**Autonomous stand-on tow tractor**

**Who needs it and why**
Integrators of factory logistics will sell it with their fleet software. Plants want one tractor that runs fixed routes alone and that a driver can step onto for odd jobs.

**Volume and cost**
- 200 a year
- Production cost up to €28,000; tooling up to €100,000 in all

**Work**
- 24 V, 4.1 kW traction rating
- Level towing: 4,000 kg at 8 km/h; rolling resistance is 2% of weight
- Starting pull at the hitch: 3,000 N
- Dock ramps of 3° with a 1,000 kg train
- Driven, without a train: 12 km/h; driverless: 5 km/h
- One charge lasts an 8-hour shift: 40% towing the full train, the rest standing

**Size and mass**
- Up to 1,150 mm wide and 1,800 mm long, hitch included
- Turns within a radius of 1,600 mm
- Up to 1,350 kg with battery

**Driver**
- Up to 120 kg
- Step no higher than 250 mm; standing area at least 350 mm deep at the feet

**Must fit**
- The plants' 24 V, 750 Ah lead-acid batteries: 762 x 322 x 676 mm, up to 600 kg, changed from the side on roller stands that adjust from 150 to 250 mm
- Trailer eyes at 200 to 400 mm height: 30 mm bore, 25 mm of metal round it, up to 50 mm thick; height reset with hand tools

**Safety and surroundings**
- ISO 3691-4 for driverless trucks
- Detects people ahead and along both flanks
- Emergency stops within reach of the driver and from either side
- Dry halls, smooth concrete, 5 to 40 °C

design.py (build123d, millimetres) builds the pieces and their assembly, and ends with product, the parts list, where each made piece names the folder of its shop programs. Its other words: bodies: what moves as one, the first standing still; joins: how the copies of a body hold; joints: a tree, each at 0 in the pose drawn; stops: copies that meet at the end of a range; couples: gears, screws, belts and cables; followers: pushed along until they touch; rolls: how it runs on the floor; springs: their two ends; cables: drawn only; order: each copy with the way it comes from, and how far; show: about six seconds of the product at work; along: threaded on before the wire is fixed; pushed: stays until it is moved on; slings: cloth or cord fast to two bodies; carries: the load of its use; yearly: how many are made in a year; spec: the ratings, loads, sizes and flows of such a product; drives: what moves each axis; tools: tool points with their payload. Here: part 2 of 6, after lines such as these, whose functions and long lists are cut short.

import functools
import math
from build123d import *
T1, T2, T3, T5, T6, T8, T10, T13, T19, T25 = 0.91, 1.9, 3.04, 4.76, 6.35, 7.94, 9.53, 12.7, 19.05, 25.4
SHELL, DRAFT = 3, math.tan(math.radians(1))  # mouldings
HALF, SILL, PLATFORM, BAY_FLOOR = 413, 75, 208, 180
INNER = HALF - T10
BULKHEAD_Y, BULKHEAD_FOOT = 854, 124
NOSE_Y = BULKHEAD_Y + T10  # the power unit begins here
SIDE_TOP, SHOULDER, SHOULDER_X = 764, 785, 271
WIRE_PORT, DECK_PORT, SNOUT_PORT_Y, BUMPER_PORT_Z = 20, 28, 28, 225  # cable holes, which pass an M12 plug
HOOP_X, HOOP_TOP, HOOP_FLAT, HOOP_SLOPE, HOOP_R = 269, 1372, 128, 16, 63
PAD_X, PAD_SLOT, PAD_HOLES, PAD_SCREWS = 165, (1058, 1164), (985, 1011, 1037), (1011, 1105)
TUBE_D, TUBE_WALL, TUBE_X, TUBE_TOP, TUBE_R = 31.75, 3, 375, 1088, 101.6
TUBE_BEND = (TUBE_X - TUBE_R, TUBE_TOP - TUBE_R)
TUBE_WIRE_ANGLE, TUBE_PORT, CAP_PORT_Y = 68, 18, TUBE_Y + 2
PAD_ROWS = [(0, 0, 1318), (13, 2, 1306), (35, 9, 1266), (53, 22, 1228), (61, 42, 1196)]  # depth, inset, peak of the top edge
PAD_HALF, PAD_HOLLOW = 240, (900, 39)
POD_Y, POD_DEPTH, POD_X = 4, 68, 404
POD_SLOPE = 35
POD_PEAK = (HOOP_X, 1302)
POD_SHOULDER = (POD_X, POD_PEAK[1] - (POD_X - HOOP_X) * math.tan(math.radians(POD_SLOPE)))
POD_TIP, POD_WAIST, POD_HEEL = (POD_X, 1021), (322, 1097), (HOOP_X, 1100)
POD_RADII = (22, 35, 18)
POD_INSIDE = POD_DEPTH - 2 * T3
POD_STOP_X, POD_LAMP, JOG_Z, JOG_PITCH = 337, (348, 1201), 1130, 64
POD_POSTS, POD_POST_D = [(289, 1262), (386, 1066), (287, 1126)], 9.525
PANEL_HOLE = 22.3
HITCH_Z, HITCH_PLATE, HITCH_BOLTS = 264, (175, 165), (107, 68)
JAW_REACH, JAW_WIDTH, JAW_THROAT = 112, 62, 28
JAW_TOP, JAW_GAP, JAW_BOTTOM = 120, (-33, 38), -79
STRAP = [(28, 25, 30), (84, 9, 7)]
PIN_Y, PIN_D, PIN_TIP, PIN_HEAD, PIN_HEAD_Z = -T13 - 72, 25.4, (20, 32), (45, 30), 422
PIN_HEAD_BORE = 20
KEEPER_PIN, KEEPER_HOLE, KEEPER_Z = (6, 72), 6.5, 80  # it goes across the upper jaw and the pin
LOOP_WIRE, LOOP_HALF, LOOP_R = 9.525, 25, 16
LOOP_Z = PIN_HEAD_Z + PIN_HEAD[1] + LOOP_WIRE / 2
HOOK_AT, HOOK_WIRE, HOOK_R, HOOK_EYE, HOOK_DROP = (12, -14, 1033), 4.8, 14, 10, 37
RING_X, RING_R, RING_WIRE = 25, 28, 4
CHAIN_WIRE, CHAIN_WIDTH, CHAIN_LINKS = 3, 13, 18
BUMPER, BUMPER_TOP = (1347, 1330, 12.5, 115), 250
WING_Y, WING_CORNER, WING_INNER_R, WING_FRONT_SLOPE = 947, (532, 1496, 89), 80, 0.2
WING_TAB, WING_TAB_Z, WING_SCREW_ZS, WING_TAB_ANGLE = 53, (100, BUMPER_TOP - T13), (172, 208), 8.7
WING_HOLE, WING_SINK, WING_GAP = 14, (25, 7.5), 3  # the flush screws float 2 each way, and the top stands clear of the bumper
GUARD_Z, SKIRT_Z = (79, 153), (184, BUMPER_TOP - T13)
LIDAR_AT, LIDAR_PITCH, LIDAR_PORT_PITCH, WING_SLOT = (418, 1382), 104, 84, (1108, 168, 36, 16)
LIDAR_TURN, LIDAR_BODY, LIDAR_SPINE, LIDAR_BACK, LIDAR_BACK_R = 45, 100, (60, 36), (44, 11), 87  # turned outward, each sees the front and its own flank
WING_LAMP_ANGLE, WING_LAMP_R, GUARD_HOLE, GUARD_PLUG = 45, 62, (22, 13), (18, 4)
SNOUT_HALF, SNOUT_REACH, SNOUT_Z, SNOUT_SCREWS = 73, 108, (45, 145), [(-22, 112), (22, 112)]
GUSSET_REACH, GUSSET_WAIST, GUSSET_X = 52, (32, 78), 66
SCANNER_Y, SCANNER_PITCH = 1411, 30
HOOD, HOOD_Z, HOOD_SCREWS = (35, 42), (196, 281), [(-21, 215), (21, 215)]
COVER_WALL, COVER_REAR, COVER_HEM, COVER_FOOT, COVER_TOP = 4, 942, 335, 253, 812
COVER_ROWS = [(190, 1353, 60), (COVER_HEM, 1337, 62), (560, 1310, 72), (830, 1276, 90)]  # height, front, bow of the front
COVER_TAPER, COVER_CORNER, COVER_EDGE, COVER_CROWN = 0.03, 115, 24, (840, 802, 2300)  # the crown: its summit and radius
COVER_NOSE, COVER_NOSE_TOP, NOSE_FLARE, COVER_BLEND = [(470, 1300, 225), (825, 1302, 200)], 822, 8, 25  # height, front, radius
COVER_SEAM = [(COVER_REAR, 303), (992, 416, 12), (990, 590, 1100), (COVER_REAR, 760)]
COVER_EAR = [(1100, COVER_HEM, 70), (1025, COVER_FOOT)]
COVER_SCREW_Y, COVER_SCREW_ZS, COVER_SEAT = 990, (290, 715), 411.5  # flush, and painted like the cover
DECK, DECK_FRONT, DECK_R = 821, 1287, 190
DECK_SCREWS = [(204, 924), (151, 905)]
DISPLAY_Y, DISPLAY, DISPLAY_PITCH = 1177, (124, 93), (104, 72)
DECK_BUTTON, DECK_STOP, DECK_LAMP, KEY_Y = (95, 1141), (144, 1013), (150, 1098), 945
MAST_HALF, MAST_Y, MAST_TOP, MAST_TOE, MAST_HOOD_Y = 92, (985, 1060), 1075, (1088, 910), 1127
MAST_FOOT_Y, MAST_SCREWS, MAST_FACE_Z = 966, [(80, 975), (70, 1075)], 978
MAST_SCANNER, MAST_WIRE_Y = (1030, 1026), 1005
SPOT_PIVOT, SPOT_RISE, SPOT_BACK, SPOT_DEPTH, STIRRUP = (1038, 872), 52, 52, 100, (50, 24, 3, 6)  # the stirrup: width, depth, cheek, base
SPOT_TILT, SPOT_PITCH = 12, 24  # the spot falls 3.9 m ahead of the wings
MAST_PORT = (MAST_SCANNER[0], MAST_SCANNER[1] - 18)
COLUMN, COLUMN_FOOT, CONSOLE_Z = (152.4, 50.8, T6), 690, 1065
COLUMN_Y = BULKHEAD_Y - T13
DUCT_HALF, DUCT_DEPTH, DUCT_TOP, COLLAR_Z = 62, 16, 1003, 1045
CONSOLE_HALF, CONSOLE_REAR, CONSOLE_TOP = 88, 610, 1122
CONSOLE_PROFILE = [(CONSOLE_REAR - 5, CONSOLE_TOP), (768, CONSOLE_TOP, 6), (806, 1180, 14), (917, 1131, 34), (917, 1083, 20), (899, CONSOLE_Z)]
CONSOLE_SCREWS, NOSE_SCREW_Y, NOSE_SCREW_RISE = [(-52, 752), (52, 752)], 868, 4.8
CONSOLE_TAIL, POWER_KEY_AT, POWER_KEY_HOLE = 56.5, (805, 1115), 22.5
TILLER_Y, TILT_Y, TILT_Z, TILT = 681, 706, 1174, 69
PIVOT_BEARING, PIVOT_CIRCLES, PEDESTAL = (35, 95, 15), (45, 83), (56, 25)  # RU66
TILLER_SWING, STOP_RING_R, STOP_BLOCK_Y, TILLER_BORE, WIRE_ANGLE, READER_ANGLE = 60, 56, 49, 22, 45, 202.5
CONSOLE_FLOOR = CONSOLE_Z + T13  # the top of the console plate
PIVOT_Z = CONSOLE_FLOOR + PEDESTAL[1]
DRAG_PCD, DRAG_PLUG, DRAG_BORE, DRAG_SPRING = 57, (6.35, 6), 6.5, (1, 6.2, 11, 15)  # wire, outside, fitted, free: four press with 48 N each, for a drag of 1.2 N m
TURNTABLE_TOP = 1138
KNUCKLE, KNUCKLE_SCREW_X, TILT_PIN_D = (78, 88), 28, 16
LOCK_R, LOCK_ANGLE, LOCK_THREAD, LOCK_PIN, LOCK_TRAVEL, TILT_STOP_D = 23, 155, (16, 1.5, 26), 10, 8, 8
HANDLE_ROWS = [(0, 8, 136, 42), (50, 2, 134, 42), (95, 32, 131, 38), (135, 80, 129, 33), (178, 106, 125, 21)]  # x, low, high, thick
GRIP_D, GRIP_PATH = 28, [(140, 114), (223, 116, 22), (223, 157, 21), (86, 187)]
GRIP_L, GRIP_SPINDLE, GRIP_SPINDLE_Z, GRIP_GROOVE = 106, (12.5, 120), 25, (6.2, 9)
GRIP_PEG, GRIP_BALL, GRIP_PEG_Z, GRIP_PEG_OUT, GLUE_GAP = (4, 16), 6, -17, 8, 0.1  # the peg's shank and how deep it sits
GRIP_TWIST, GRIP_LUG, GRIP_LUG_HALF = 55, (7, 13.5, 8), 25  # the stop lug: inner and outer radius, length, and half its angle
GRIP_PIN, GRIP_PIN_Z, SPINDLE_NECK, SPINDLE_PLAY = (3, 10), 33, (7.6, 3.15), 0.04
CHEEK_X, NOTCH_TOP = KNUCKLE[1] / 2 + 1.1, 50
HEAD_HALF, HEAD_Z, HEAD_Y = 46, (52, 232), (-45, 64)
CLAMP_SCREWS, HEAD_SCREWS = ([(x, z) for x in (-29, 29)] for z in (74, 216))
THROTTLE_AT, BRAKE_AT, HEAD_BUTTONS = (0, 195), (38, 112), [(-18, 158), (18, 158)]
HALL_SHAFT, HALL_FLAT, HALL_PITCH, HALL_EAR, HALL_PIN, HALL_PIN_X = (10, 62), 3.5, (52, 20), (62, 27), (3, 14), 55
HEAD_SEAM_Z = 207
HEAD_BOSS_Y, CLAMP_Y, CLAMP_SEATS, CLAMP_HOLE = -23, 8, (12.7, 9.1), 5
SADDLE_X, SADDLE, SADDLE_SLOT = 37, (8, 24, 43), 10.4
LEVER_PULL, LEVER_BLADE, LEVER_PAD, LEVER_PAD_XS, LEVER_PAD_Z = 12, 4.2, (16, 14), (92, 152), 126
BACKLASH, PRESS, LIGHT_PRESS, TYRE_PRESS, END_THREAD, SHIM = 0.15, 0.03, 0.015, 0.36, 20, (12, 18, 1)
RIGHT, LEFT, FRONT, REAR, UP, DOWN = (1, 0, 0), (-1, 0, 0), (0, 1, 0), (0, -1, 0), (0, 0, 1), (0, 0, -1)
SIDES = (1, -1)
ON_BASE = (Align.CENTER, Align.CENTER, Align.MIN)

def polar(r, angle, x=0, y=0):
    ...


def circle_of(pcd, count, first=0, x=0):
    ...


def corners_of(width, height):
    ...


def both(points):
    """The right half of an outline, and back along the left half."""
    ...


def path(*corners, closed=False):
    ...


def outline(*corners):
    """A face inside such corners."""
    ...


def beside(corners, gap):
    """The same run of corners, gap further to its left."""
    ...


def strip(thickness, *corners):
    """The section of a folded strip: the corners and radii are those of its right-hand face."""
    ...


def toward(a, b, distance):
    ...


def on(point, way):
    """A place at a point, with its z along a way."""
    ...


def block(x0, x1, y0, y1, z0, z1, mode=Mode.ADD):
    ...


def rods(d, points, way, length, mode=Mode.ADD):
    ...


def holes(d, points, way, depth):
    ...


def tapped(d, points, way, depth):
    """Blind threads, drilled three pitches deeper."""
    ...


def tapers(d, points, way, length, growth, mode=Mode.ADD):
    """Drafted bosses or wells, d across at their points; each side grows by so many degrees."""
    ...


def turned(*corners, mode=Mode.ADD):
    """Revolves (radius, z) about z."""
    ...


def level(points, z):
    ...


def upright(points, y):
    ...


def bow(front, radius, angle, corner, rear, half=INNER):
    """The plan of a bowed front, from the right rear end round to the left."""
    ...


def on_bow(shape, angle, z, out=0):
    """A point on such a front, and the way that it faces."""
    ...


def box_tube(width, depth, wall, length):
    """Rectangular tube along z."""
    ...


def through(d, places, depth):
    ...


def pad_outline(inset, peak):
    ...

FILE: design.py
def make_back_pad():
    with BuildPart() as pad:
        loft([Plane.XZ.offset(-depth) * pad_outline(inset, peak) for depth, inset, peak in PAD_ROWS])
        with Locations((0, sum(PAD_HOLLOW), 1100)):
            Cylinder(PAD_HOLLOW[0], 600, mode=Mode.SUBTRACT)
    return pad.part


def make_pad_board():
    with BuildPart() as board:
        with BuildSketch(Plane.XZ):
            add(pad_outline(12, PAD_ROWS[0][2] - 14))
        extrude(amount=-T10)
        holes(8, [(side * PAD_X, 0, z) for side in SIDES for z in PAD_SCREWS], FRONT, T10)
    return board.part


# ---- Stop pods

POD_RIM = [(*POD_TIP, POD_RADII[2]), (*POD_SHOULDER, POD_RADII[1]), (*POD_PEAK, POD_RADII[0])]
POD_STOP = (POD_STOP_X, POD_PEAK[1] - (POD_STOP_X - HOOP_X) * math.tan(math.radians(POD_SLOPE)))
POD_FLOOR_R = TUBE_R + TUBE_D / 2


def pod_face():
    return outline(*POD_RIM, (*POD_HEEL, 8), (*POD_WAIST, 90))


def make_pod_back():
    with BuildPart() as plate:
        with BuildSketch(Plane.XZ):
            add(pod_face())
            with Locations(POD_LAMP):
                Circle(PANEL_HOLE / 2, mode=Mode.SUBTRACT)
        extrude(amount=T3 / 2, both=True)
    return plate.part


def make_pod_lid():
    with BuildPart() as plate:
        with BuildSketch(Plane.XZ):
            add(pod_face())
            with Locations(*POD_POSTS):
                Circle(2.25, mode=Mode.SUBTRACT)
        extrude(amount=T3 / 2, both=True)
    return plate.part


def make_pod_rim():
    out = polar(1, 90 - POD_SLOPE)
    with BuildPart() as rim:
        with BuildSketch(Plane.XZ):
            add(strip(T2, toward(POD_TIP, POD_WAIST, 44), *POD_RIM, (HOOP_X, 1225)))
        extrude(amount=POD_INSIDE / 2, both=True)
        holes(PANEL_HOLE, upright([POD_STOP], 0), (-out[0], 0, -out[1]), T2)
        block(POD_X - T2, POD_X, -12.5, 12.5, JOG_Z - 24.5, JOG_Z + 24.5, Mode.SUBTRACT)
        holes(4.5, [(POD_X, 0, JOG_Z + side * JOG_PITCH / 2) for side in SIDES], LEFT, T2)
    return rim.part


def make_pod_floor():
    """A rolled strip that lies on the side tube's bend."""
    out = polar(1, TUBE_WIRE_ANGLE)
    with BuildPart() as floor:
        with BuildSketch(Plane.XZ):
            with Locations(TUBE_BEND):
                Circle(POD_FLOOR_R + T2)
                Circle(POD_FLOOR_R, mode=Mode.SUBTRACT)
            Polygon(TUBE_BEND, polar(200, 36, *TUBE_BEND), polar(200, 90, *TUBE_BEND), align=None, mode=Mode.INTERSECT)
        extrude(amount=POD_INSIDE / 2, both=True)
        holes(38, upright([polar(TUBE_R, TUBE_WIRE_ANGLE, *TUBE_BEND)], 0), (out[0], 0, out[1]), TUBE_D)
    return floor.part


def make_pod_post():
    with BuildPart() as post:
        Cylinder(POD_POST_D / 2, POD_INSIDE, align=ON_BASE)
        tapped(4, [(0, 0, POD_INSIDE)], DOWN, 9)
    return post.part


# ---- Hitch

def make_hitch_plate():
    with BuildPart() as plate:
        with BuildSketch(Plane.XZ):
            RectangleRounded(*HITCH_PLATE, 2)
            with GridLocations(*HITCH_BOLTS, 2, 2):
                Circle(11, mode=Mode.SUBTRACT)
        extrude(amount=T13)
    return plate.part


def make_nut_plate():
    with BuildPart() as plate:
        with BuildSketch(Plane.XZ):
            RectangleRounded(HITCH_BOLTS[0] + 50, HITCH_BOLTS[1] + 50, 8)
        extrude(amount=-T25)
        holes(20, upright(corners_of(*HITCH_BOLTS), 0), FRONT, T25)
    return plate.part


def coupler_casting():
    """The two jaws on their diamond strap. Its back lies on y = 0, and all sides draw from there."""
    draw, low, high = JAW_REACH * math.tan(math.radians(1.5)), *JAW_GAP
    with BuildPart() as coupler:
        with BuildSketch(Plane.YZ):
            add(outline((0, JAW_BOTTOM), (0, JAW_TOP), (-JAW_REACH, JAW_TOP - draw, 30), (-JAW_REACH, high + draw / 2, 16), (-JAW_THROAT, high - draw / 2, 10),
                        (-JAW_THROAT, low + draw / 2, 10), (22 - JAW_REACH, low - draw / 2, 8), (-JAW_REACH, low - 26, 6), (-JAW_REACH, JAW_BOTTOM + draw, 8)))
        extrude(amount=JAW_WIDTH / 2, both=True)
        with BuildSketch():
            add(outline(*both([(JAW_WIDTH / 2, 0), (JAW_WIDTH / 2 - draw, -JAW_REACH - 1)])))
        extrude(amount=2 * JAW_TOP, both=True, mode=Mode.INTERSECT)
        half = [(x, -z, r) for x, z, r in STRAP] + STRAP[::-1]
        with BuildSketch(Plane.XZ):
            add(outline(*both(half)))
        extrude(amount=T13, taper=5)
    return coupler.part


def make_coupler():
    with BuildPart() as coupler:
        add(coupler_casting())
        holes(26, [(0, PIN_Y + T13, JAW_TOP)], DOWN, JAW_TOP - JAW_GAP[0] + 6)
        holes(PIN_TIP[0] + 0.5, [(0, PIN_Y + T13, 0)], DOWN, -JAW_BOTTOM)
        holes(10, [(side * HITCH_BOLTS[0] / 2, 0, 0) for side in SIDES], REAR, T13)
        holes(KEEPER_HOLE, [(-JAW_WIDTH / 2, PIN_Y + T13, KEEPER_Z)], RIGHT, JAW_WIDTH)
    return coupler.part


PIN_SEAT = HITCH_Z + JAW_GAP[0] - 6


def make_hitch_pin():
    """Its shoulder stands in the lower jaw, at z = 0. The end that goes into the head is knurled."""
    long, knurl = PIN_HEAD_Z - PIN_SEAT, PIN_HEAD_BORE / 2 + 0.02
    with BuildPart() as pin:
        turned((0, -PIN_TIP[1]), (PIN_TIP[0] / 2, -PIN_TIP[1], -3), (PIN_TIP[0] / 2, 0), (PIN_D / 2, 0, -1), (PIN_D / 2, long), (knurl, long), (knurl, long + PIN_HEAD[1] - 2, -1), (0, long + PIN_HEAD[1] - 2))
        holes(KEEPER_HOLE, [(-PIN_D / 2, 0, HITCH_Z + KEEPER_Z - PIN_SEAT)], RIGHT, PIN_D)
    return pin.part


def make_pin_head():
    with BuildPart() as head:
        turned((PIN_HEAD_BORE / 2, 0, -1), (PIN_HEAD[0] / 2, 0, -3), (PIN_HEAD[0] / 2, PIN_HEAD[1], -2), (PIN_HEAD_BORE / 2, PIN_HEAD[1], -0.5))
    return head.part


LOOP_PATH = both([(0.5, 0), (LOOP_HALF + LOOP_R, 0, LOOP_R), (LOOP_HALF + LOOP_R, 2 * LOOP_R, LOOP_R)])


def make_pin_loop():
    with BuildPart() as loop:
        with BuildSketch(Plane.YZ.offset(0.5)):
            Circle(LOOP_WIRE / 2)
        sweep(path=Plane.XZ * path(*LOOP_PATH))
    return loop.part


def make_s_hook():
    lean = math.degrees(math.asin((HOOK_R + HOOK_EYE) / HOOK_DROP))
    with BuildPart() as hook:
        with BuildLine(Plane.XZ) as wire:
            bend = CenterArc((0, 0), HOOK_R, 145, -145 - lean)
            Line(bend @ 1, polar(HOOK_EYE, 180 - lean, 0, -HOOK_DROP))
            CenterArc((0, -HOOK_DROP), HOOK_EYE, 180 - lean, 235 + lean)
        with BuildSketch(Plane(upright([polar(HOOK_R, 145)], 0)[0], z_dir=upright([polar(1, 55)], 0)[0])):
            Circle(HOOK_WIRE / 2)
        sweep(path=wire.line)
    return hook.part


RING_Z = LOOP_Z + LOOP_WIRE / 2 + RING_WIRE / 2 - RING_R
CHAIN_FROM = Vector(HOOK_AT) + (0, 0, HOOK_WIRE / 2 + 0.1 - HOOK_DROP - HOOK_EYE)
CHAIN_TO = Vector(RING_X, *polar(RING_R, 58, PIN_Y, RING_Z)) - (0, 0, RING_WIRE / 2 + 1.2)


def make_chain():
    """It hangs down z from the inside of its first link."""
    pitch, r = (CHAIN_TO - CHAIN_FROM).length / CHAIN_LINKS, (CHAIN_WIDTH - CHAIN_WIRE) / 2
    half = (pitch + CHAIN_WIRE) / 2 + 0.01
    with BuildPart() as link:
        with BuildSketch():
            with Locations((r, 0)):
                Circle(CHAIN_WIRE / 2)
        sweep(path=Plane.XZ * path((r, 0), (r, half, r), (-r, half, r), (-r, -half, r), (r, -half, r), closed=True))
    return Part([Location((0, 0, -(k + 0.5) * pitch), (0, 0, 90 * (k % 2 == 0))) * link.part.solid() for k in range(CHAIN_LINKS)])


def make_split_ring():
    with BuildPart() as ring:
        Torus(RING_R, RING_WIRE / 2)
    return ring.part


def make_pin_keeper():
    """A plated ball-lock pin, parked on the loop by its snap eye at the origin. Unclipped, it goes through the upper jaw and the hitch pin."""
    with BuildPart() as keeper:
        Torus(9, 1.5)
        block(-30, -8.5, -1, 1, -5, 1)
        with BuildSketch(Plane.XZ):
            add(outline((-16, -4, 2), (-62, 6, 3), (-62, -58, 3), (-54, -58, 2), (-52, -46), (-30, -46, 3), (-30, -30), (-16, -34, 3)))
            with Locations((-23, -17)):
                Circle(3.5, mode=Mode.SUBTRACT)
        extrude(amount=1, both=True)
        block(-55, -37, -9, -1, -36, -4)
        block(-51, -41, -9, -3, -30, -16, Mode.SUBTRACT)
        rods(4, [(-59, -5, -10), (-59, -5, -33)], RIGHT, 26)
        rods(KEEPER_PIN[0], [(-46, 1, -10)], FRONT, KEEPER_PIN[1])
    return keeper.part


# ---- Corner wings and nose

WING_END = Vector(on_bow(BUMPER, WING_TAB_ANGLE, 0, T13)[0]) - Vector(*polar(WING_TAB / 2, -WING_TAB_ANGLE))
WING_RISE = (WING_CORNER[1] - WING_FRONT_SLOPE * (WING_CORNER[0] - WING_END.X) - WING_END.Y) / (math.cos(math.radians(WING_TAB_ANGLE)) - WING_FRONT_SLOPE * math.sin(math.radians(WING_TAB_ANGLE)))
WING_PLAN = [(INNER + T13 + T6, WING_Y), (INNER + T13 + T6, WING_Y + 45, 10), WING_CORNER, (*polar(WING_RISE, 90 - WING_TAB_ANGLE, WING_END.X, WING_END.Y), WING_INNER_R), (WING_END.X, WING_END.Y)]
LIDAR_SCREWS = [(LIDAR_AT[0] + x, LIDAR_AT[1] + y) for x, y in corners_of(LIDAR_PITCH, LIDAR_PITCH)]
LIDAR_PORTS = [(LIDAR_AT[0] + x, LIDAR_AT[1] + y) for x, y in corners_of(LIDAR_PORT_PITCH, LIDAR_PORT_PITCH) if max(x, y) > 0]  # a key reaches the lidar's three levelling screws
GUARD_PLUG_AT, GUARD_FACING = (*toward(WING_PLAN[1], WING_CORNER, GUARD_HOLE[0]), 0), (Vector(*WING_CORNER[:2]) - Vector(*WING_PLAN[1][:2])).normalized().cross(Vector(UP))
WING_LAMP = Pos(*polar(WING_LAMP_R, WING_LAMP_ANGLE + 5, *LIDAR_AT)) * Rot(0, 0, WING_LAMP_ANGLE + 5)
WING_LAMP_SCREWS = [tuple((WING_LAMP * Pos(0, side * 16)).position)[:2] for side in SIDES]


def make_wing_top():
    with BuildPart() as top:
        with BuildSketch():
            add(outline(*WING_PLAN, polar(-40, 90 - WING_TAB_ANGLE, WING_END.X, WING_END.Y), (300, WING_Y)))
            add(outline(*beside(bow(*BUMPER, NOSE_Y), -WING_GAP)), mode=Mode.SUBTRACT)
            with Locations(polar(-LIDAR_BACK_R, 90 - LIDAR_TURN, *LIDAR_AT)):  # the back of the lidar's bracket stands in it
                RectangleRounded(LIDAR_BACK[0] + 2, LIDAR_BACK[1] + 2, 3, rotation=-LIDAR_TURN, mode=Mode.SUBTRACT)
        extrude(amount=T13 / 2, both=True)
        holes(5.5, level(LIDAR_SCREWS, -T13 / 2), UP, T13)
        holes(6, level(LIDAR_PORTS, -T13 / 2), UP, T13)
    return top.part


def make_wing_skirt():
    with BuildPart() as skirt:
        with BuildSketch():
            add(strip(T5, toward(WING_CORNER, WING_PLAN[1], 190), WING_CORNER, toward(WING_CORNER, WING_PLAN[3], 200)))
        extrude(amount=(SKIRT_Z[1] - SKIRT_Z[0]) / 2, both=True)
    return skirt.part


def make_wing_guard():
    with BuildPart() as guard:
        with BuildSketch():
            add(strip(T6, *WING_PLAN))
        extrude(amount=(GUARD_Z[1] - GUARD_Z[0]) / 2, both=True)
        centre = guard.edges().filter_by(GeomType.CIRCLE).sort_by(Axis.X)[-1].arc_center
        with BuildSketch():  # the lamp's window
            Polygon((centre.X, centre.Y), polar(130, WING_LAMP_ANGLE - 20, centre.X, centre.Y), polar(130, WING_LAMP_ANGLE + 30, centre.X, centre.Y), align=None)
        extrude(amount=16, both=True, mode=Mode.SUBTRACT)
        holes(GUARD_HOLE[1], [GUARD_PLUG_AT], -GUARD_FACING, T6)
    return guard.part


def make_guard_plug():
    """Its dome lies on z = 0; its ribbed stem is 0.25 a side larger than the hole."""
    (d, height), r = GUARD_PLUG, GUARD_HOLE[1] / 2 + 0.25
    with BuildPart() as plug:
        turned((r - 1.5, -T6), (r, -T6, -0.7), (r, 0), (d / 2, 0), (d / 2, 1), (d / 4, height, 8), (0, height), (0, 1), (r - 1.5, 1))
    return plug.part


def make_wing_floor():
    inside = beside(WING_PLAN, T6)
    with BuildPart() as floor:
        with BuildSketch():
            add(outline(toward(inside[2], inside[1], 170), inside[2], toward(inside[2], inside[3], 170)))
            with Locations(*WING_LAMP_SCREWS):
                Circle(2.5, mode=Mode.SUBTRACT)
        extrude(amount=T5 / 2, both=True)
    return floor.part


def make_wing_tab():
    """It lies against the bumper with z = 0."""
    with BuildPart() as tab:
        with BuildSketch():
            add(outline(*both([(WING_TAB / 2, WING_TAB_Z[0]), (WING_TAB / 2, WING_TAB_Z[1])])))
        extrude(amount=T13)
        for d, depth in ((WING_HOLE, T13), WING_SINK):
            holes(d, [(0, z, T13) for z in WING_SCREW_ZS], DOWN, depth)
    return tab.part


def make_nose_bracket():
    with BuildPart() as nose:
        with BuildSketch(Plane.YZ):
            add(strip(T5, (SNOUT_REACH, SNOUT_Z[1]), (0, SNOUT_Z[1], 2 * T5 + 1), (0, SNOUT_Z[0], 2 * T5 + 1), (SNOUT_REACH, SNOUT_Z[0])))
        extrude(amount=SNOUT_HALF, both=True)
        with BuildSketch():
            add(outline(*both([(SNOUT_HALF, 0), (SNOUT_HALF, SNOUT_REACH, SNOUT_HALF - 1)])))
        extrude(amount=SNOUT_Z[1], mode=Mode.INTERSECT)
        holes(9, upright(SNOUT_SCREWS, 0), FRONT, T5)
        holes(5, [(side * SCANNER_PITCH / 2, SCANNER_Y - BUMPER[0], SNOUT_Z[1]) for side in SIDES], DOWN, T5)
        holes(WIRE_PORT, [(0, SNOUT_PORT_Y, SNOUT_Z[1])], DOWN, T5)
    return nose.part


def make_nose_gusset():
    low, high = SNOUT_Z[0] + T5, SNOUT_Z[1] - T5
    with BuildPart() as gusset:
        with BuildSketch(Plane.YZ):
            add(outline((T5, low, -7), (GUSSET_REACH, low), (*GUSSET_WAIST, 15), (GUSSET_WAIST[0], high), (T5, high, -7)))
        extrude(amount=T5 / 2, both=True)
    return gusset.part


def hood_body(inset):
    (half, depth), (low, high) = HOOD, HOOD_Z
    half, depth, low, high = half - inset, depth - inset, low + inset, high - inset
    with BuildPart(mode=Mode.PRIVATE) as body:
        with BuildSketch(Plane.YZ):
            add(outline((0, low), (depth, low + depth * DRAFT, 5 - inset), (depth, high - depth * DRAFT, 28 - inset), (0, high)))
        extrude(amount=half, both=True)
        with BuildSketch():
            add(outline(*both([(half, 0), (half - (depth + 1) * DRAFT, depth + 1)])))
        extrude(amount=high, mode=Mode.INTERSECT)
    return body.part


def hood_wells():
    with BuildPart(mode=Mode.PRIVATE) as pins:
        tapers(9.5, upright(HOOD_SCREWS, SHELL), FRONT, HOOD[1] - SHELL, 0.7)
        rods(5.5, upright(HOOD_SCREWS, 0), FRONT, SHELL)
    return pins.part


def make_cable_hood():
    with BuildPart() as hood:
        add(hood_body(0))
        add(hood_body(SHELL), mode=Mode.SUBTRACT)
        tapers(13.5, upright(HOOD_SCREWS, 0), FRONT, HOOD[1] - 1, 0.7)
        add(hood_wells(), mode=Mode.SUBTRACT)
        with BuildSketch(Plane.XY.offset(HOOD_Z[0] - 1)):
            add(outline(*both([(12, 0), (11, 36, 5)])))
        extrude(amount=SHELL + 3, mode=Mode.SUBTRACT)
    return hood.part


# ---- Service cover

def cover_plan(front, sag, back):
    side, rear = (HALF - COVER_TAPER * (y - COVER_REAR) for y in (front - sag, back))
    with BuildSketch(mode=Mode.PRIVATE) as plan:
        with BuildLine():
            Polyline((-side, front - sag), (-rear, back), (rear, back), (side, front - sag))
            ThreePointArc((side, front - sag), (0, front), (-side, front - sag))
        make_face()
        fillet(plan.vertices().sort_by(Axis.Y)[-2:], COVER_CORNER)
    return plan.sketch


def horseshoe(front, r, back):
    """A round front whose sides spread toward the rear."""
    x, y = polar(r, NOSE_FLARE, 0, front - r)
    wide = x + (y - back) * math.tan(math.radians(NOSE_FLARE))
    with BuildSketch(mode=Mode.PRIVATE) as plan:
        with BuildLine():
            Polyline((-x, y), (-wide, back), (wide, back), (x, y))
            ThreePointArc((x, y), (0, front), (-x, y))
        make_face()
    return plan.sketch


@functools.cache
def cover_body(inset):
    """The cover as a solid, inset under its skin: a bowed hood with a crowned top, and the round nose that rises to the deck."""
    back = 860 - 2 * inset
    with BuildPart(mode=Mode.PRIVATE) as hood:
        plans = [cover_plan(front, sag, back) for _, front, sag in COVER_ROWS]
        loft([Plane.XY.offset(row[0]) * (offset(plan, -inset, kind=Kind.INTERSECTION, mode=Mode.PRIVATE) if inset else plan) for row, plan in zip(COVER_ROWS, plans)])
        y, z, r = COVER_CROWN
        with Locations(Plane((0, y, z - r), x_dir=DOWN, z_dir=RIGHT)):
            Sphere(r - inset, mode=Mode.INTERSECT)
        fillet([e for e in hood.faces().sort_by(Axis.Z)[-1].edges() if e.center().Y > back + 10], COVER_EDGE - inset)
    with BuildPart(mode=Mode.PRIVATE) as nose:
        loft([Plane.XY.offset(z) * horseshoe(front - inset, r - inset, back + inset) for z, front, r in COVER_NOSE])
        split(bisect_by=Plane.XY.offset(COVER_NOSE_TOP - inset), keep=Keep.BOTTOM)
        fillet([e for e in nose.faces().sort_by(Axis.Z)[-1].edges() if e.center().Y > back + 10], 26 - inset)
    body = hood.part.fuse(nose.part)
    creases = [e for e in new_edges(hood.part, nose.part, combined=body) if e.center().Y > back + 20]
    return body.fillet(COVER_BLEND + inset, creases)


COVER_SCREWS = [((side * COVER_SEAT, COVER_SCREW_Y, z), (side, 0, 0)) for side in SIDES for z in COVER_SCREW_ZS]


def make_service_cover():
    with BuildPart() as cover:
        add(cover_body(0))
        add(cover_body(COVER_WALL), mode=Mode.SUBTRACT)
        with BuildSketch(Plane.YZ):
            add(outline((COVER_REAR, COVER_FOOT), *COVER_SEAM, (COVER_REAR, COVER_TOP), (1400, COVER_TOP), (1400, COVER_HEM), *COVER_EAR))
        extrude(amount=HALF + 10, both=True, mode=Mode.INTERSECT)
        through(5.5, COVER_SCREWS, COVER_WALL + 2)
        with Locations(*[on(Vector(point) + Vector(way) * 0.5, -Vector(way)) for point, way in COVER_SCREWS]):
            Cone(6.1, 2.1, 4, align=ON_BASE, mode=Mode.SUBTRACT)  # for ISO 10642 M5
    return cover.part


# ---- Deck and sensor bracket

def mirrored(*points):
    return [(side * x, y) for x, y in points for side in SIDES]


DECK_FITTINGS = [*mirrored(DECK_BUTTON, DECK_STOP, DECK_LAMP), (0, KEY_Y)]
STIRRUP_SCREWS = mirrored((SPOT_PITCH / 2, SPOT_PIVOT[0]))

DISPLAY_SCREWS = [(x, DISPLAY_Y + y) for x, y in corners_of(*DISPLAY_PITCH)]


def make_top_deck():
    with BuildPart() as deck:
        with BuildSketch():
            add(horseshoe(DECK_FRONT, DECK_R, 900))
            add(outline(*both([(SHOULDER_X, BULKHEAD_Y), (SHOULDER_X, 972, 16), (200, 984)])))
            with Locations((0, BULKHEAD_Y)):
                Rectangle(COLUMN[0] + 4, 2 * (COLUMN_Y + COLUMN[1] + DUCT_DEPTH + 2 - BULKHEAD_Y), mode=Mode.SUBTRACT)
            with Locations(*DECK_FITTINGS):
                Circle(PANEL_HOLE / 2, mode=Mode.SUBTRACT)
            with Locations(*mirrored(*DECK_SCREWS)):
                Circle(4.5, mode=Mode.SUBTRACT)
            with Locations((0, DISPLAY_Y), (0, MAST_WIRE_Y)):
                Circle(DECK_PORT / 2, mode=Mode.SUBTRACT)
        extrude(amount=-T6)
        holes(4.5, level(DISPLAY_SCREWS, 0), DOWN, T6)
        holes(6, level(mirrored(*MAST_SCREWS), 0), DOWN, T6)
        holes(6.6, level(STIRRUP_SCREWS, 0), DOWN, T6)
    return deck.part


def make_bracket_foot():
    with BuildPart() as foot:
        with BuildSketch():
            add(outline(*both([(MAST_HALF + 5, MAST_FOOT_Y, 4), (MAST_HALF + 5, MAST_TOE[0] + 4, 4)])))
            with Locations(*mirrored(*MAST_SCREWS), *STIRRUP_SCREWS):
                Circle(3.3, mode=Mode.SUBTRACT)
            with Locations((0, MAST_WIRE_Y)):
                Circle(DECK_PORT / 2, mode=Mode.SUBTRACT)
        extrude(amount=T3)
    return foot.part


def make_sensor_bracket():
    rear, front = MAST_Y
    with BuildPart() as bracket:
        with BuildSketch(Plane.XY.offset(DECK + T3)):
            add(strip(T3, *both([(-MAST_HALF, MAST_TOE[0]), (-MAST_HALF, rear, 2 * T3 + 1)])))
        extrude(amount=MAST_TOP - DECK - T3)
        with BuildSketch(Plane.YZ):
            add(outline((MAST_TOE[0], DECK + T3), (MAST_TOE[0], MAST_TOP), (front, MAST_TOP), (front, MAST_TOE[1], 20)))
        extrude(amount=MAST_HALF, both=True, mode=Mode.SUBTRACT)
        holes(4.5, [(-MAST_HALF, MAST_SCANNER[0] + side * SCANNER_PITCH / 2, MAST_SCANNER[1]) for side in SIDES], RIGHT, 2 * MAST_HALF)
        holes(WIRE_PORT, [(-MAST_HALF, *MAST_PORT)], RIGHT, 2 * MAST_HALF)
    return bracket.part


def make_bracket_hood():
    with BuildPart() as hood:
        with BuildSketch():
            add(outline(*both([(MAST_HALF, MAST_Y[0], 2 * T3 + 1), (MAST_HALF, MAST_HOOD_Y, MAST_HALF - 1)])))
        extrude(amount=T3)
    return hood.part


def make_bracket_face():
    with BuildPart() as face:
        block(-MAST_HALF, MAST_HALF, 0, T3, 0, MAST_TOP - MAST_FACE_Z)
    return face.part


# ---- Column, console and handle

def make_column():
    return box_tube(*COLUMN, CONSOLE_Z - COLUMN_FOOT)


def make_cable_duct():
    with BuildPart() as duct:
        with BuildSketch():
            add(strip(T2, *both([(DUCT_HALF, 0), (DUCT_HALF, DUCT_DEPTH, 2 * T2 + 0.5)])))
        extrude(amount=DUCT_TOP - DECK + T6)
    return duct.part


def make_column_collar():
    width, depth, wall = COLUMN
    with BuildPart() as collar:
        with BuildSketch():
            add(strip(T2, *both([(width / 2 + T2, 0), (width / 2 + T2, depth + T2, wall + T2)])))
        extrude(amount=CONSOLE_Z - COLLAR_Z)
    return collar.part


def console_plan(inset, front):
    half = CONSOLE_HALF - inset
    return outline(*both([(half - (front - COLUMN_Y) * DRAFT, front), (half, COLUMN_Y), (CONSOLE_TAIL - 0.87 * inset, CONSOLE_REAR + inset, 62 - inset)]))


PEDESTAL_SCREWS, TURNTABLE_SCREWS = (circle_of(pcd, 8, 22.5) for pcd in PIVOT_CIRCLES)
M4_SINK = (8, 4.4)
NOSE_SCREWS = [((side * (CONSOLE_HALF - (NOSE_SCREW_Y - COLUMN_Y + NOSE_SCREW_RISE) * DRAFT), NOSE_SCREW_Y, CONSOLE_Z + NOSE_SCREW_RISE), Vector(side, DRAFT, DRAFT).normalized()) for side in SIDES]
READER = Pos(0, TILLER_Y) * Rot(0, 0, READER_ANGLE)
READER_SCREWS = [tuple((READER * Pos(42, side * 8)).position)[:2] for side in SIDES]


def make_console_plate():
    with BuildPart() as plate:
        with BuildSketch():
            add(console_plan(SHELL + 0.4, COLUMN_Y + COLUMN[1] + 1))
            with Locations((0, COLUMN_Y + COLUMN[1] / 2)):
                SlotOverall(70, 26, mode=Mode.SUBTRACT)
        extrude(amount=T13)
        for d, depth in ((4.5, T13), M4_SINK):
            holes(d, [(x, TILLER_Y + y, 0) for x, y in PEDESTAL_SCREWS], UP, depth)
        holes(5.5, level(CONSOLE_SCREWS, 0), UP, T13)
        tapped(3, level(READER_SCREWS, T13), DOWN, 8)
        for point, way in NOSE_SCREWS:
            tapped(4, [Vector(point) - way * SHELL - (0, 0, CONSOLE_Z)], -way, 9.5)
    return plate.part


@functools.cache
def console_body(inset):
    low = CONSOLE_Z - 20
    with BuildPart(mode=Mode.PRIVATE) as body:
        with BuildSketch(Plane.YZ):
            profile = beside([*CONSOLE_PROFILE, (CONSOLE_PROFILE[-1][0] - 20, low)], -inset)
            add(outline((profile[0][0], low), *profile))
        extrude(amount=CONSOLE_HALF + 5, both=True)
        with BuildSketch(Plane.XY.offset(CONSOLE_Z)):
            add(console_plan(inset, 930))
        extrude(amount=150, taper=1, mode=Mode.INTERSECT)
    return body.part


CONSOLE_SEAMS = [Plane((0, COLUMN_Y + gap, CONSOLE_Z), z_dir=(0, 1, 0.6 * DRAFT)) for gap in (0, 0.4)]


CONSOLE_SPLAY = (CONSOLE_HALF - CONSOLE_TAIL) / (COLUMN_Y - CONSOLE_REAR)
POWER_KEY_WAY = (Vector(1, -CONSOLE_SPLAY).normalized() + Vector(0, 0, DRAFT)).normalized()
POWER_KEY = Location(Plane((CONSOLE_HALF - (COLUMN_Y - POWER_KEY_AT[0]) * CONSOLE_SPLAY - (POWER_KEY_AT[1] - CONSOLE_Z) * DRAFT / POWER_KEY_WAY.X, *POWER_KEY_AT), x_dir=POWER_KEY_WAY.cross(Vector(UP)), z_dir=POWER_KEY_WAY))


def console_moulding():
    foot = CONSOLE_FLOOR
    with BuildPart() as shell:
        add(console_body(0))
        add(console_body(SHELL), mode=Mode.SUBTRACT)
        split(bisect_by=CONSOLE_SEAMS[0], keep=Keep.BOTTOM)
        tapers(9, level(CONSOLE_SCREWS, foot), UP, CONSOLE_TOP - foot - 1, 0.6)
        tapers(4, level(CONSOLE_SCREWS, foot), UP, 40, -0.55, Mode.SUBTRACT)
        holes(2 * STOP_RING_R + 2, [(0, TILLER_Y, CONSOLE_TOP)], DOWN, SHELL)
    return shell.part


def make_console_shell():
    moulding = console_moulding()
    with BuildPart() as shell:
        add(moulding)
        through(POWER_KEY_HOLE, [(POWER_KEY.position, POWER_KEY_WAY)], SHELL)
    return shell.part


def console_nose_body():
    with BuildPart(mode=Mode.PRIVATE) as nose:
        add(console_body(0))
        split(bisect_by=CONSOLE_SEAMS[1])
        split(bisect_by=Plane((0, COLUMN_Y, CONSOLE_Z), z_dir=(0, -0.6 * DRAFT, 1)))
    return nose.part


def make_console_nose():
    with BuildPart() as nose:
        add(console_nose_body())
        add(console_body(SHELL), mode=Mode.SUBTRACT)
        for point, way in NOSE_SCREWS:
            holes(4.5, [Vector(point) + way], -way, SHELL + 2)
    return nose.part


def crossed_ring(bore, outside, width, inner, lift=0):
    """One ring of a crossed roller bearing; the rollers are drawn as a ridge on the inner one."""
    r, mid, h = (bore + outside) / 4, (width + lift) / 2, 0.25 * width
    with BuildPart(mode=Mode.PRIVATE) as ring:
        if inner:
            turned((bore / 2, 0, -0.6), (r - 0.05, 0), (r - 0.05, mid - h), (r - 0.05 + h, mid), (r - 0.05, mid + h), (r - 0.05, width), (bore / 2, width, -0.6))
        else:
            turned((outside / 2, lift, -0.6), (r, lift), (r, mid - h), (r + h, mid), (r, mid + h), (r, width + lift), (outside / 2, width + lift, -0.6))
    return ring.part


def make_tiller_bearing_outer():
    with BuildPart() as ring:
        add(crossed_ring(*PIVOT_BEARING, False))
        for d, depth in ((4.5, PIVOT_BEARING[2]), M4_SINK):
            holes(d, level(TURNTABLE_SCREWS, 0), UP, depth)
    return ring.part


def make_tiller_bearing_inner():
    with BuildPart() as ring:
        add(crossed_ring(*PIVOT_BEARING, True))
        holes(4, level(PEDESTAL_SCREWS, 0), UP, PIVOT_BEARING[2])
    return ring.part


def standoff(d, across, length):
    """Male and female; the stud stands on top."""
    with BuildPart() as post:
        Cylinder(across / 2, length, align=ON_BASE)
        rods(d, [(0, 0, length)], UP, 2 * d)
        holes(d, [(0, 0, 0)], UP, min(2.6 * d, length - 2))
    return post.part


KNUCKLE_SCREWS = [(side * KNUCKLE_SCREW_X, TILT_Y - TILLER_Y) for side in SIDES]
TURNTABLE_SEAT, KNUCKLE_SEAT = PIVOT_Z + PIVOT_BEARING[2], TURNTABLE_TOP - 6.5
WIRE_HOLE, WIRE_WAY = (8, 7), (*polar(1, WIRE_ANGLE), 0)


def make_tiller_pedestal():
    """It carries the bearing's inner ring; the handle's cable comes down its bore and leaves by a slot that is open at the foot, so that its plug stays on."""
    (d, height), bore, spigot = PEDESTAL, TILLER_BORE / 2, PIVOT_BEARING[0] / 2 - 0.01
    with BuildPart() as pedestal:
        turned((bore, 0, -0.5), (d / 2, 0, -0.5), (d / 2, height, -0.5), (spigot, height), (spigot, height + 8, -0.5), (bore, height + 8, -1))
        holes(4.5, level(PEDESTAL_SCREWS, 0), UP, height)
        holes(WIRE_HOLE[0], [(0, 0, WIRE_HOLE[1])], WIRE_WAY, d)
        with Locations(Rot(0, 0, WIRE_ANGLE)):
            Box(d, WIRE_HOLE[0], WIRE_HOLE[1], align=(Align.MIN, Align.CENTER, Align.MIN), mode=Mode.SUBTRACT)
    return pedestal.part


DRAG_POINTS = circle_of(DRAG_PCD, 4)


def make_turntable():
    """It sits on the bearing's outer ring; its four sprung plugs rub on the inner one, so that the handle stays where it is let go."""
    bore, lip, seat, rim = TILLER_BORE / 2, PIVOT_BEARING[1] / 2 + 0.02, TURNTABLE_SEAT, CONSOLE_TOP + 1
    with BuildPart() as table:
        turned((bore, seat + 1, -1), (34, seat + 1), (34, seat), (lip, seat), (lip, seat - 3, -0.5), (51, seat - 3, -0.5), (51, rim), (62, rim, -0.5), (62, rim + 4), (48, TURNTABLE_TOP), (bore, TURNTABLE_TOP, -1))
        tapped(4, level(TURNTABLE_SCREWS, seat), UP, 10)
        holes(9, level(KNUCKLE_SCREWS, seat), UP, TURNTABLE_TOP - seat)
        holes(14, level(KNUCKLE_SCREWS, seat), UP, KNUCKLE_SEAT - seat)
        holes(DRAG_BORE, level(DRAG_POINTS, seat), UP, DRAG_PLUG[1] + DRAG_SPRING[2])
    return table.part


def make_friction_plug():
    d, length = DRAG_PLUG
    with BuildPart() as plug:
        turned((0, 0), (d / 2, 0, -0.3), (d / 2, length, -0.3), (0, length))
    return plug.part


def make_friction_spring():
    wire, outside, fitted, _ = DRAG_SPRING
    return sleeve(outside - 2 * wire, outside, fitted)


def make_stop_ring():
    """Under the bearing's outer ring. The two ends of its notch meet the stop block flat."""
    end = [Vector(T19 / 2, y).rotate(Axis.Z, -TILLER_SWING) for y in (30, 80)]
    with BuildPart() as ring:
        with BuildSketch():
            Circle(STOP_RING_R)
            add(outline(*both([(p.X, p.Y) for p in end] + [(0, 120)])), mode=Mode.SUBTRACT)
            Circle(PIVOT_BEARING[1] / 2)
            Circle(33.5, mode=Mode.SUBTRACT)
        extrude(amount=-T8)
        holes(4.5, level(TURNTABLE_SCREWS, 0), DOWN, T8)
    return ring.part


def make_stop_block():
    with BuildPart() as stop:
        Box(T19, T19, PEDESTAL[1] - 1, align=ON_BASE)
    return stop.part


def make_sensor_magnet():
    with BuildPart() as ring:
        turned((30, 0), (37, 0), (37, -6), (30, -6))
    return ring.part


def make_sensor_reader():
    with BuildPart() as reader:
        block(30, 47, -12, 12, 0, 4)
        block(30, 37, -12, 12, 4, 10)
        holes(3.4, [(42, side * 8, 0) for side in SIDES], UP, 4)
    return reader.part


LOCK_AT = polar(LOCK_R, LOCK_ANGLE)
LOCK_HOLES = [polar(LOCK_R, LOCK_ANGLE + TILT * k / 2) for k in range(3)]
KNUCKLE_FLAT = TURNTABLE_TOP - TILT_Z
TILT_SLOT, LOCK_HOLE = 9.525, (LOCK_PIN + 0.3, 8.5)
SLOT_LEAD = math.degrees(((TILT_SLOT - TILT_STOP_D) / 2 - 0.15) / LOCK_R)
SLOT_ANGLES = (LOCK_ANGLE + SLOT_LEAD, LOCK_ANGLE + TILT - SLOT_LEAD)


def make_knuckle():
    """The barrel that the handle tilts on, along x. Three holes in one end take the lock; a slot in the other limits the tilt."""
    r, half = KNUCKLE[0] / 2, KNUCKLE[1] / 2
    with BuildPart() as knuckle:
        revolve(outline((-half, 9 - PRESS / 2, -0.5), (half, 9 - PRESS / 2, -0.5), (half, r, -1.5), (-half, r, -1.5)), Axis.X)
        block(-half, half, -r, r, -r - 1, KNUCKLE_FLAT, Mode.SUBTRACT)
        tapped(8, [(x, 0, KNUCKLE_FLAT) for x, _ in KNUCKLE_SCREWS], UP, 16)
        holes(LOCK_HOLE[0], [(half, *p) for p in LOCK_HOLES], LEFT, LOCK_HOLE[1])
        with BuildSketch(Plane.YZ.offset(-half)):
            SlotArc(Edge.make_circle(LOCK_R, start_angle=SLOT_ANGLES[0], end_angle=SLOT_ANGLES[1]), TILT_SLOT)
        extrude(amount=7, mode=Mode.SUBTRACT)
    return knuckle.part


def make_tilt_bush():
    with BuildPart() as bush:
        turned((8.03, 1), (12, 1), (12, 0), (9, 0), (9, -16), (8.03, -16))
    return bush.part


@functools.cache
def handle_wing(grown):
    rows = [(-x, *rest) for x, *rest in HANDLE_ROWS[:0:-1]] + HANDLE_ROWS
    with BuildPart(mode=Mode.PRIVATE) as wing:
        for x, low, high, thick in rows:
            with BuildSketch(Plane((x, 0, (low + high) / 2), x_dir=UP, z_dir=RIGHT)):
                Ellipse((high - low) / 2 + grown, thick / 2 + grown)
        loft()
    return wing.part


GRIP_WAY = (Vector(GRIP_PATH[2][0], 0, GRIP_PATH[2][1]) - Vector(GRIP_PATH[3][0], 0, GRIP_PATH[3][1])).normalized()
GRIP_FRAMES = [Rot(0, 0, turn) * Location(Plane((GRIP_PATH[3][0], 0, GRIP_PATH[3][1]), x_dir=FRONT, z_dir=GRIP_WAY)) for turn in (0, 180)]  # z runs outward from each grip's inner end, and y up
GRIP_END, SPINDLE_SEAT = GRIP_L + 1, 55


@functools.cache
def handle_casting():
    """The wing, a loop with a stop lug for each twist grip, two hubs, two saddles for the brake shaft, and two pads behind each brake lever; it parts at y = 0."""
    with BuildPart(mode=Mode.PRIVATE) as side:
        with BuildSketch(Plane((GRIP_PATH[0][0], 0, GRIP_PATH[0][1]), z_dir=(GRIP_PATH[1][0] - GRIP_PATH[0][0], 0, GRIP_PATH[1][1] - GRIP_PATH[0][1]))):
            Circle(GRIP_D / 2)
        sweep(path=Plane.XZ * path(*GRIP_PATH[:3], toward(GRIP_PATH[3], GRIP_PATH[2], GRIP_END)))
        inner, outer, long = GRIP_LUG
        with BuildSketch(Plane(GRIP_FRAMES[0]).offset(GRIP_END - long)):
            add(outline(*both([(0, -inner), polar(inner + 1, GRIP_LUG_HALF - 90), polar(GRIP_D, GRIP_LUG_HALF - 90)])))
            Circle(outer, mode=Mode.INTERSECT)
        extrude(amount=long + 1)
    with BuildPart(mode=Mode.PRIVATE) as hub:
        revolve(outline((CHEEK_X - 5, 0), (CHEEK_X - 2, 34.5), (64, 34.5, 12), (78, 0)), Axis.X)
    with BuildPart(mode=Mode.PRIVATE) as saddles:
        with BuildSketch(Plane.XZ.offset(-4)):
            with Locations(*mirrored((SADDLE_X, BRAKE_AT[1]))):
                RectangleRounded(*SADDLE[:2], 2)
        extrude(amount=SADDLE[2] - 4, dir=FRONT, taper=1.2)
    with BuildPart(mode=Mode.PRIVATE) as pads:
        with BuildSketch(Plane.XZ):
            with Locations(*mirrored(*[(x, LEVER_PAD_Z) for x in LEVER_PAD_XS])):
                RectangleRounded(*LEVER_PAD, 3)
        extrude(amount=BRAKE_AT[0], dir=FRONT, taper=1.5)
        blade = Pos(0, *BRAKE_AT) * Rot(LEVER_PULL, 0, 0) * on((0, -LEVER_BLADE / 2, 0), REAR)  # the back of the levers, fully pulled
        split(bisect_by=Plane(blade))
    halves = [side.part, hub.part]
    return handle_wing(0).fuse(*saddles.solids(), *pads.solids(), *halves, *[Rot(0, 0, 180) * half for half in halves])


SADDLE_FLOOR = BRAKE_AT[0] - HALL_SHAFT[0] / 2 - 0.1


def make_handle():
    with BuildPart() as handle:
        add(handle_casting())
        with BuildSketch(Plane.XZ):
            add(outline(*both([(CHEEK_X, -40), (CHEEK_X, NOTCH_TOP, 10)])))
        extrude(amount=40, both=True, mode=Mode.SUBTRACT)
        holes(TILT_PIN_D - PRESS, [(-90, 0, 0)], RIGHT, 180)
        holes(LOCK_THREAD[0], [(CHEEK_X, *LOCK_AT)], RIGHT, LOCK_THREAD[2])
        holes(24, [(CHEEK_X + LOCK_THREAD[2], *LOCK_AT)], RIGHT, 10)
        holes(TILT_STOP_D - PRESS, [(-CHEEK_X, *LOCK_AT)], LEFT, 45)
        holes(CLAMP_HOLE, upright(CLAMP_SCREWS, -30), FRONT, 60)
        for side, d in zip(SIDES, CLAMP_SEATS):  # the head's shells are piloted and clamped here
            holes(d, upright(CLAMP_SCREWS, side * CLAMP_Y), (0, side, 0), 30)
        block(-HEAD_HALF, HEAD_HALF, SADDLE_FLOOR, SADDLE[2], BRAKE_AT[1] - SADDLE_SLOT / 2, BRAKE_AT[1] + SADDLE_SLOT / 2, Mode.SUBTRACT)
        with Locations(*[frame * Pos(0, 0, GRIP_L) for frame in GRIP_FRAMES]):
            Cylinder(GRIP_SPINDLE[0] / 2, SPINDLE_SEAT, align=ON_BASE, mode=Mode.SUBTRACT)
    return handle.part


GRIP_NOTCH = (GRIP_LUG_HALF + GRIP_TWIST, GRIP_LUG[2])


def make_twist_grip():
    """It turns on its spindle until the notch in its outer end meets the handle's lug. The thumbwheel's peg runs in the groove across its inner end, so that either sets the speed."""
    r, (wide, deep), (half, long) = GRIP_SPINDLE[0] / 2 + 0.05, GRIP_GROOVE, GRIP_NOTCH
    with BuildPart() as grip:
        turned((r, 0), (GRIP_D / 2, 0, 3), (GRIP_D / 2, GRIP_L, -0.5), (r, GRIP_L))
        block(-wide / 2, wide / 2, -GRIP_D, GRIP_D, 0, deep, Mode.SUBTRACT)
        with BuildSketch(Plane.XY.offset(GRIP_L)):
            add(outline(*both([(0, 0), polar(GRIP_D, half - 90), (0, -GRIP_D)])))
        extrude(amount=-long, mode=Mode.SUBTRACT)
        holes(GRIP_PIN[0], [(0, 0, GRIP_PIN_Z)], FRONT, GRIP_D)
    return grip.part


def make_grip_peg():
    """Its ball fills the grip's groove at every angle; its shank is glued into the thumbwheel."""
    r, long = GRIP_PEG[0] / 2, GRIP_PEG[1] + GRIP_PEG_OUT
    with BuildPart() as peg:
        turned((0, 0), (r, 0, -0.4), (r, long), (0, long))
        with Locations((0, 0, long)):
            Sphere(GRIP_BALL / 2)
        split(bisect_by=Plane.XY.offset(long + GRIP_BALL / 2 - 0.3), keep=Keep.BOTTOM)
    return peg.part


def make_grip_spindle():
    """The grip's pin runs in its neck. It is pushed in by hand, with retaining compound on the end that stays in the handle."""
    r, low, high = (GRIP_SPINDLE[0] - SPINDLE_PLAY) / 2, GRIP_SPINDLE_Z, GRIP_SPINDLE_Z + GRIP_SPINDLE[1]
    neck, near, far = SPINDLE_NECK[0] / 2, GRIP_PIN_Z - SPINDLE_NECK[1] / 2, GRIP_PIN_Z + SPINDLE_NECK[1] / 2
    with BuildPart() as spindle:
        turned((0, low), (r, low, -0.8), (r, near), (neck, near), (neck, far), (r, far), (r, high, -0.8), (0, high))
    return spindle.part


def make_tilt_lock_body():
    d, _, long = LOCK_THREAD
    with BuildPart() as body:
        turned((0, 0), (d / 2, 0, -0.9), (d / 2, long), (0, long))
        with BuildSketch(Plane.XY.offset(long)):
            RegularPolygon(9.5, 6, major_radius=False)
        extrude(amount=8)
        holes(LOCK_PIN + 0.06, [(0, 0, 0)], UP, long + 8)
    return body.part


def make_tilt_lock_pin():
    r, knob = LOCK_PIN / 2, LOCK_THREAD[2] + 8.3
    with BuildPart() as pin:
        turned((0, -LOCK_TRAVEL), (r, -LOCK_TRAVEL, -0.8), (r, knob), (9.6, knob), (9.6, knob + 10, 8), (15.5, knob + 17, 2), (15.5, knob + 25, 4), (6, knob + 29), (0, knob + 29))
    return pin.part


@functools.cache
def head_body(side, inset):
    """The front (1) or rear (-1) half of the head as a solid, drafted from y = 0."""
    low, high, half, past = HEAD_Z[0] + inset, HEAD_Z[1] - inset, HEAD_HALF - inset, -15 * side
    end = HEAD_Y[side > 0] - side * inset
    drawn = lambda z, y: z + math.copysign(1, 150 - z) * side * y * DRAFT
    chin = [(end - 14 + 0.2 * inset, drawn(low, end - 14), 12 - inset), (end, 105, 200 - inset)] if side > 0 else [(end, drawn(low, end), 12 - inset)]
    with BuildPart(mode=Mode.PRIVATE) as body:
        with BuildSketch(Plane.YZ):
            add(outline((past, drawn(low, past)), *chin, (end, drawn(high, end), 16 - inset), (past, drawn(high, past))))
        extrude(amount=HEAD_HALF + 5, both=True)
        with BuildSketch():
            add(outline(*both([(half + 20 * DRAFT, -20 * side), (half - 70 * DRAFT, 70 * side)])))
        extrude(amount=HEAD_Z[1] + 5, mode=Mode.INTERSECT)
        fillet([e for e in body.edges().filter_by(Axis.X, reverse=True) if abs(e.center().Y - past) > 1], 8 - inset)
        split(bisect_by=Plane.XZ, keep=Keep.BOTTOM if side > 0 else Keep.TOP)
    return body.part


HALL_SCREWS = [(x, y + 14, z + rise) for y, z in (THROTTLE_AT, BRAKE_AT) for x, rise in corners_of(*HALL_PITCH)]
HEAD_BOSSES = [(HEAD_SCREWS, HEAD_BOSS_Y, HEAD_BOSS_Y), (CLAMP_SCREWS, CLAMP_Y, -CLAMP_Y)]  # where the front and the rear shell's bosses end


def head_shell(side):
    with BuildPart(mode=Mode.PRIVATE) as shell:
        add(head_body(side, 0))
        add(head_body(side, SHELL), mode=Mode.SUBTRACT)
        add(handle_wing(1.5), mode=Mode.SUBTRACT)
        holes(HALL_SHAFT[0] + 1, [(-HEAD_HALF, *THROTTLE_AT)], RIGHT, 2 * HEAD_HALF)
    return shell.part


def head_wells():
    with BuildPart(mode=Mode.PRIVATE) as pins:
        for points, y, _ in HEAD_BOSSES:
            tapers(8.6, upright(points, y + SHELL), FRONT, HEAD_Y[1] - y, 0.55)
            rods(4.6, upright(points, y), FRONT, SHELL)
    return pins.part


def make_head_front():
    """Its screws sit in four deep wells; the lower two clamp the handle's wing between the shells."""
    with BuildPart(mode=Mode.PRIVATE) as room:
        add(head_body(1, 1))
        block(-HEAD_HALF, HEAD_HALF, HEAD_BOSS_Y, 1, *HEAD_Z)
    with BuildPart(mode=Mode.PRIVATE) as bosses:
        for points, y, _ in HEAD_BOSSES:
            tapers(12.2, upright(points, y), FRONT, 100, 0.55)
        tapers(5.8, HALL_SCREWS, FRONT, 60, 0.6)
        add(room.part, mode=Mode.INTERSECT)
    with BuildPart() as shell:
        add(head_shell(1))
        add(bosses.part)
        add(head_wells(), mode=Mode.SUBTRACT)
        for x, y, z in HALL_SCREWS:
            tapers(2.35, [(x, y, z)], FRONT, min(20, HEAD_Y[1] - y - 4), -0.55, Mode.SUBTRACT)
        holes(PANEL_HOLE, upright(HEAD_BUTTONS, HEAD_Y[1]), REAR, SHELL)
        for side in SIDES:  # the brake shaft slides into these slots, whose ends keep it in the handle's saddles
            with BuildSketch(Plane.YZ.offset(side * (HEAD_HALF - 2))):
                add(outline((0, BRAKE_AT[1] - 6.3), (BRAKE_AT[0] + 5.2, BRAKE_AT[1] - 5.5, 5.1), (BRAKE_AT[0] + 5.2, BRAKE_AT[1] + 5.5, 5.1), (0, BRAKE_AT[1] + 6.3)))
            extrude(amount=3, both=True, mode=Mode.SUBTRACT)
    return shell.part


def head_seam():
    with BuildPart(mode=Mode.PRIVATE) as groove:
        with BuildSketch(Plane.YZ):
            add(outline((HEAD_Y[0] - 1, HEAD_SEAM_Z - 1), (HEAD_Y[0] + 0.8, HEAD_SEAM_Z - 0.5), (HEAD_Y[0] + 0.8, HEAD_SEAM_Z + 0.5), (HEAD_Y[0] - 1, HEAD_SEAM_Z + 1)))
        extrude(amount=HEAD_HALF, both=True)
    return groove.part


def make_head_rear():
    with BuildPart() as shell:
        add(head_shell(-1))
        add(head_seam(), mode=Mode.SUBTRACT)
        for points, _, y in HEAD_BOSSES:
            depth = y - HEAD_Y[0] - SHELL
            tapers(8.4, upright(points, y), REAR, depth + 1, 1)
            tapers(3.5, upright(points, y), REAR, depth, -0.55, Mode.SUBTRACT)
        with BuildSketch(Plane.XY.offset(HEAD_Z[0] - 1)):  # the cable's way out
            add(outline(*both([(5, 0), (4.2, -33, 4)])))
        extrude(amount=SHELL + 3, mode=Mode.SUBTRACT)
    return shell.part


def make_hall_switch():
    with BuildPart() as body:
        Box(36, 28, 30)
        block(-HALL_EAR[0] / 2, HALL_EAR[0] / 2, 10.5, 14, -HALL_EAR[1] / 2, HALL_EAR[1] / 2)
        holes(3.2, upright(corners_of(*HALL_PITCH), 10.5), FRONT, 3.5)
        holes(HALL_SHAFT[0] + 0.1, [(-18, 0, 0)], RIGHT, 36)
        holes(16.1, [(-5.05, 0, 0)], RIGHT, 10.1)
    return body.part


def make_hall_shaft():
    d, half = HALL_SHAFT
    with BuildPart() as shaft:
        rods(d, [(-half, 0, 0)], RIGHT, 2 * half)
        rods(16, [(-5, 0, 0)], RIGHT, 10)
        for side in SIDES:
            block(side * (HEAD_HALF + 1), side * half, -d, d, -HALL_FLAT, -d, Mode.SUBTRACT)
            holes(HALL_PIN[0], [(side * HALL_PIN_X, -d, 0)], FRONT, 2 * d)
    return shaft.part
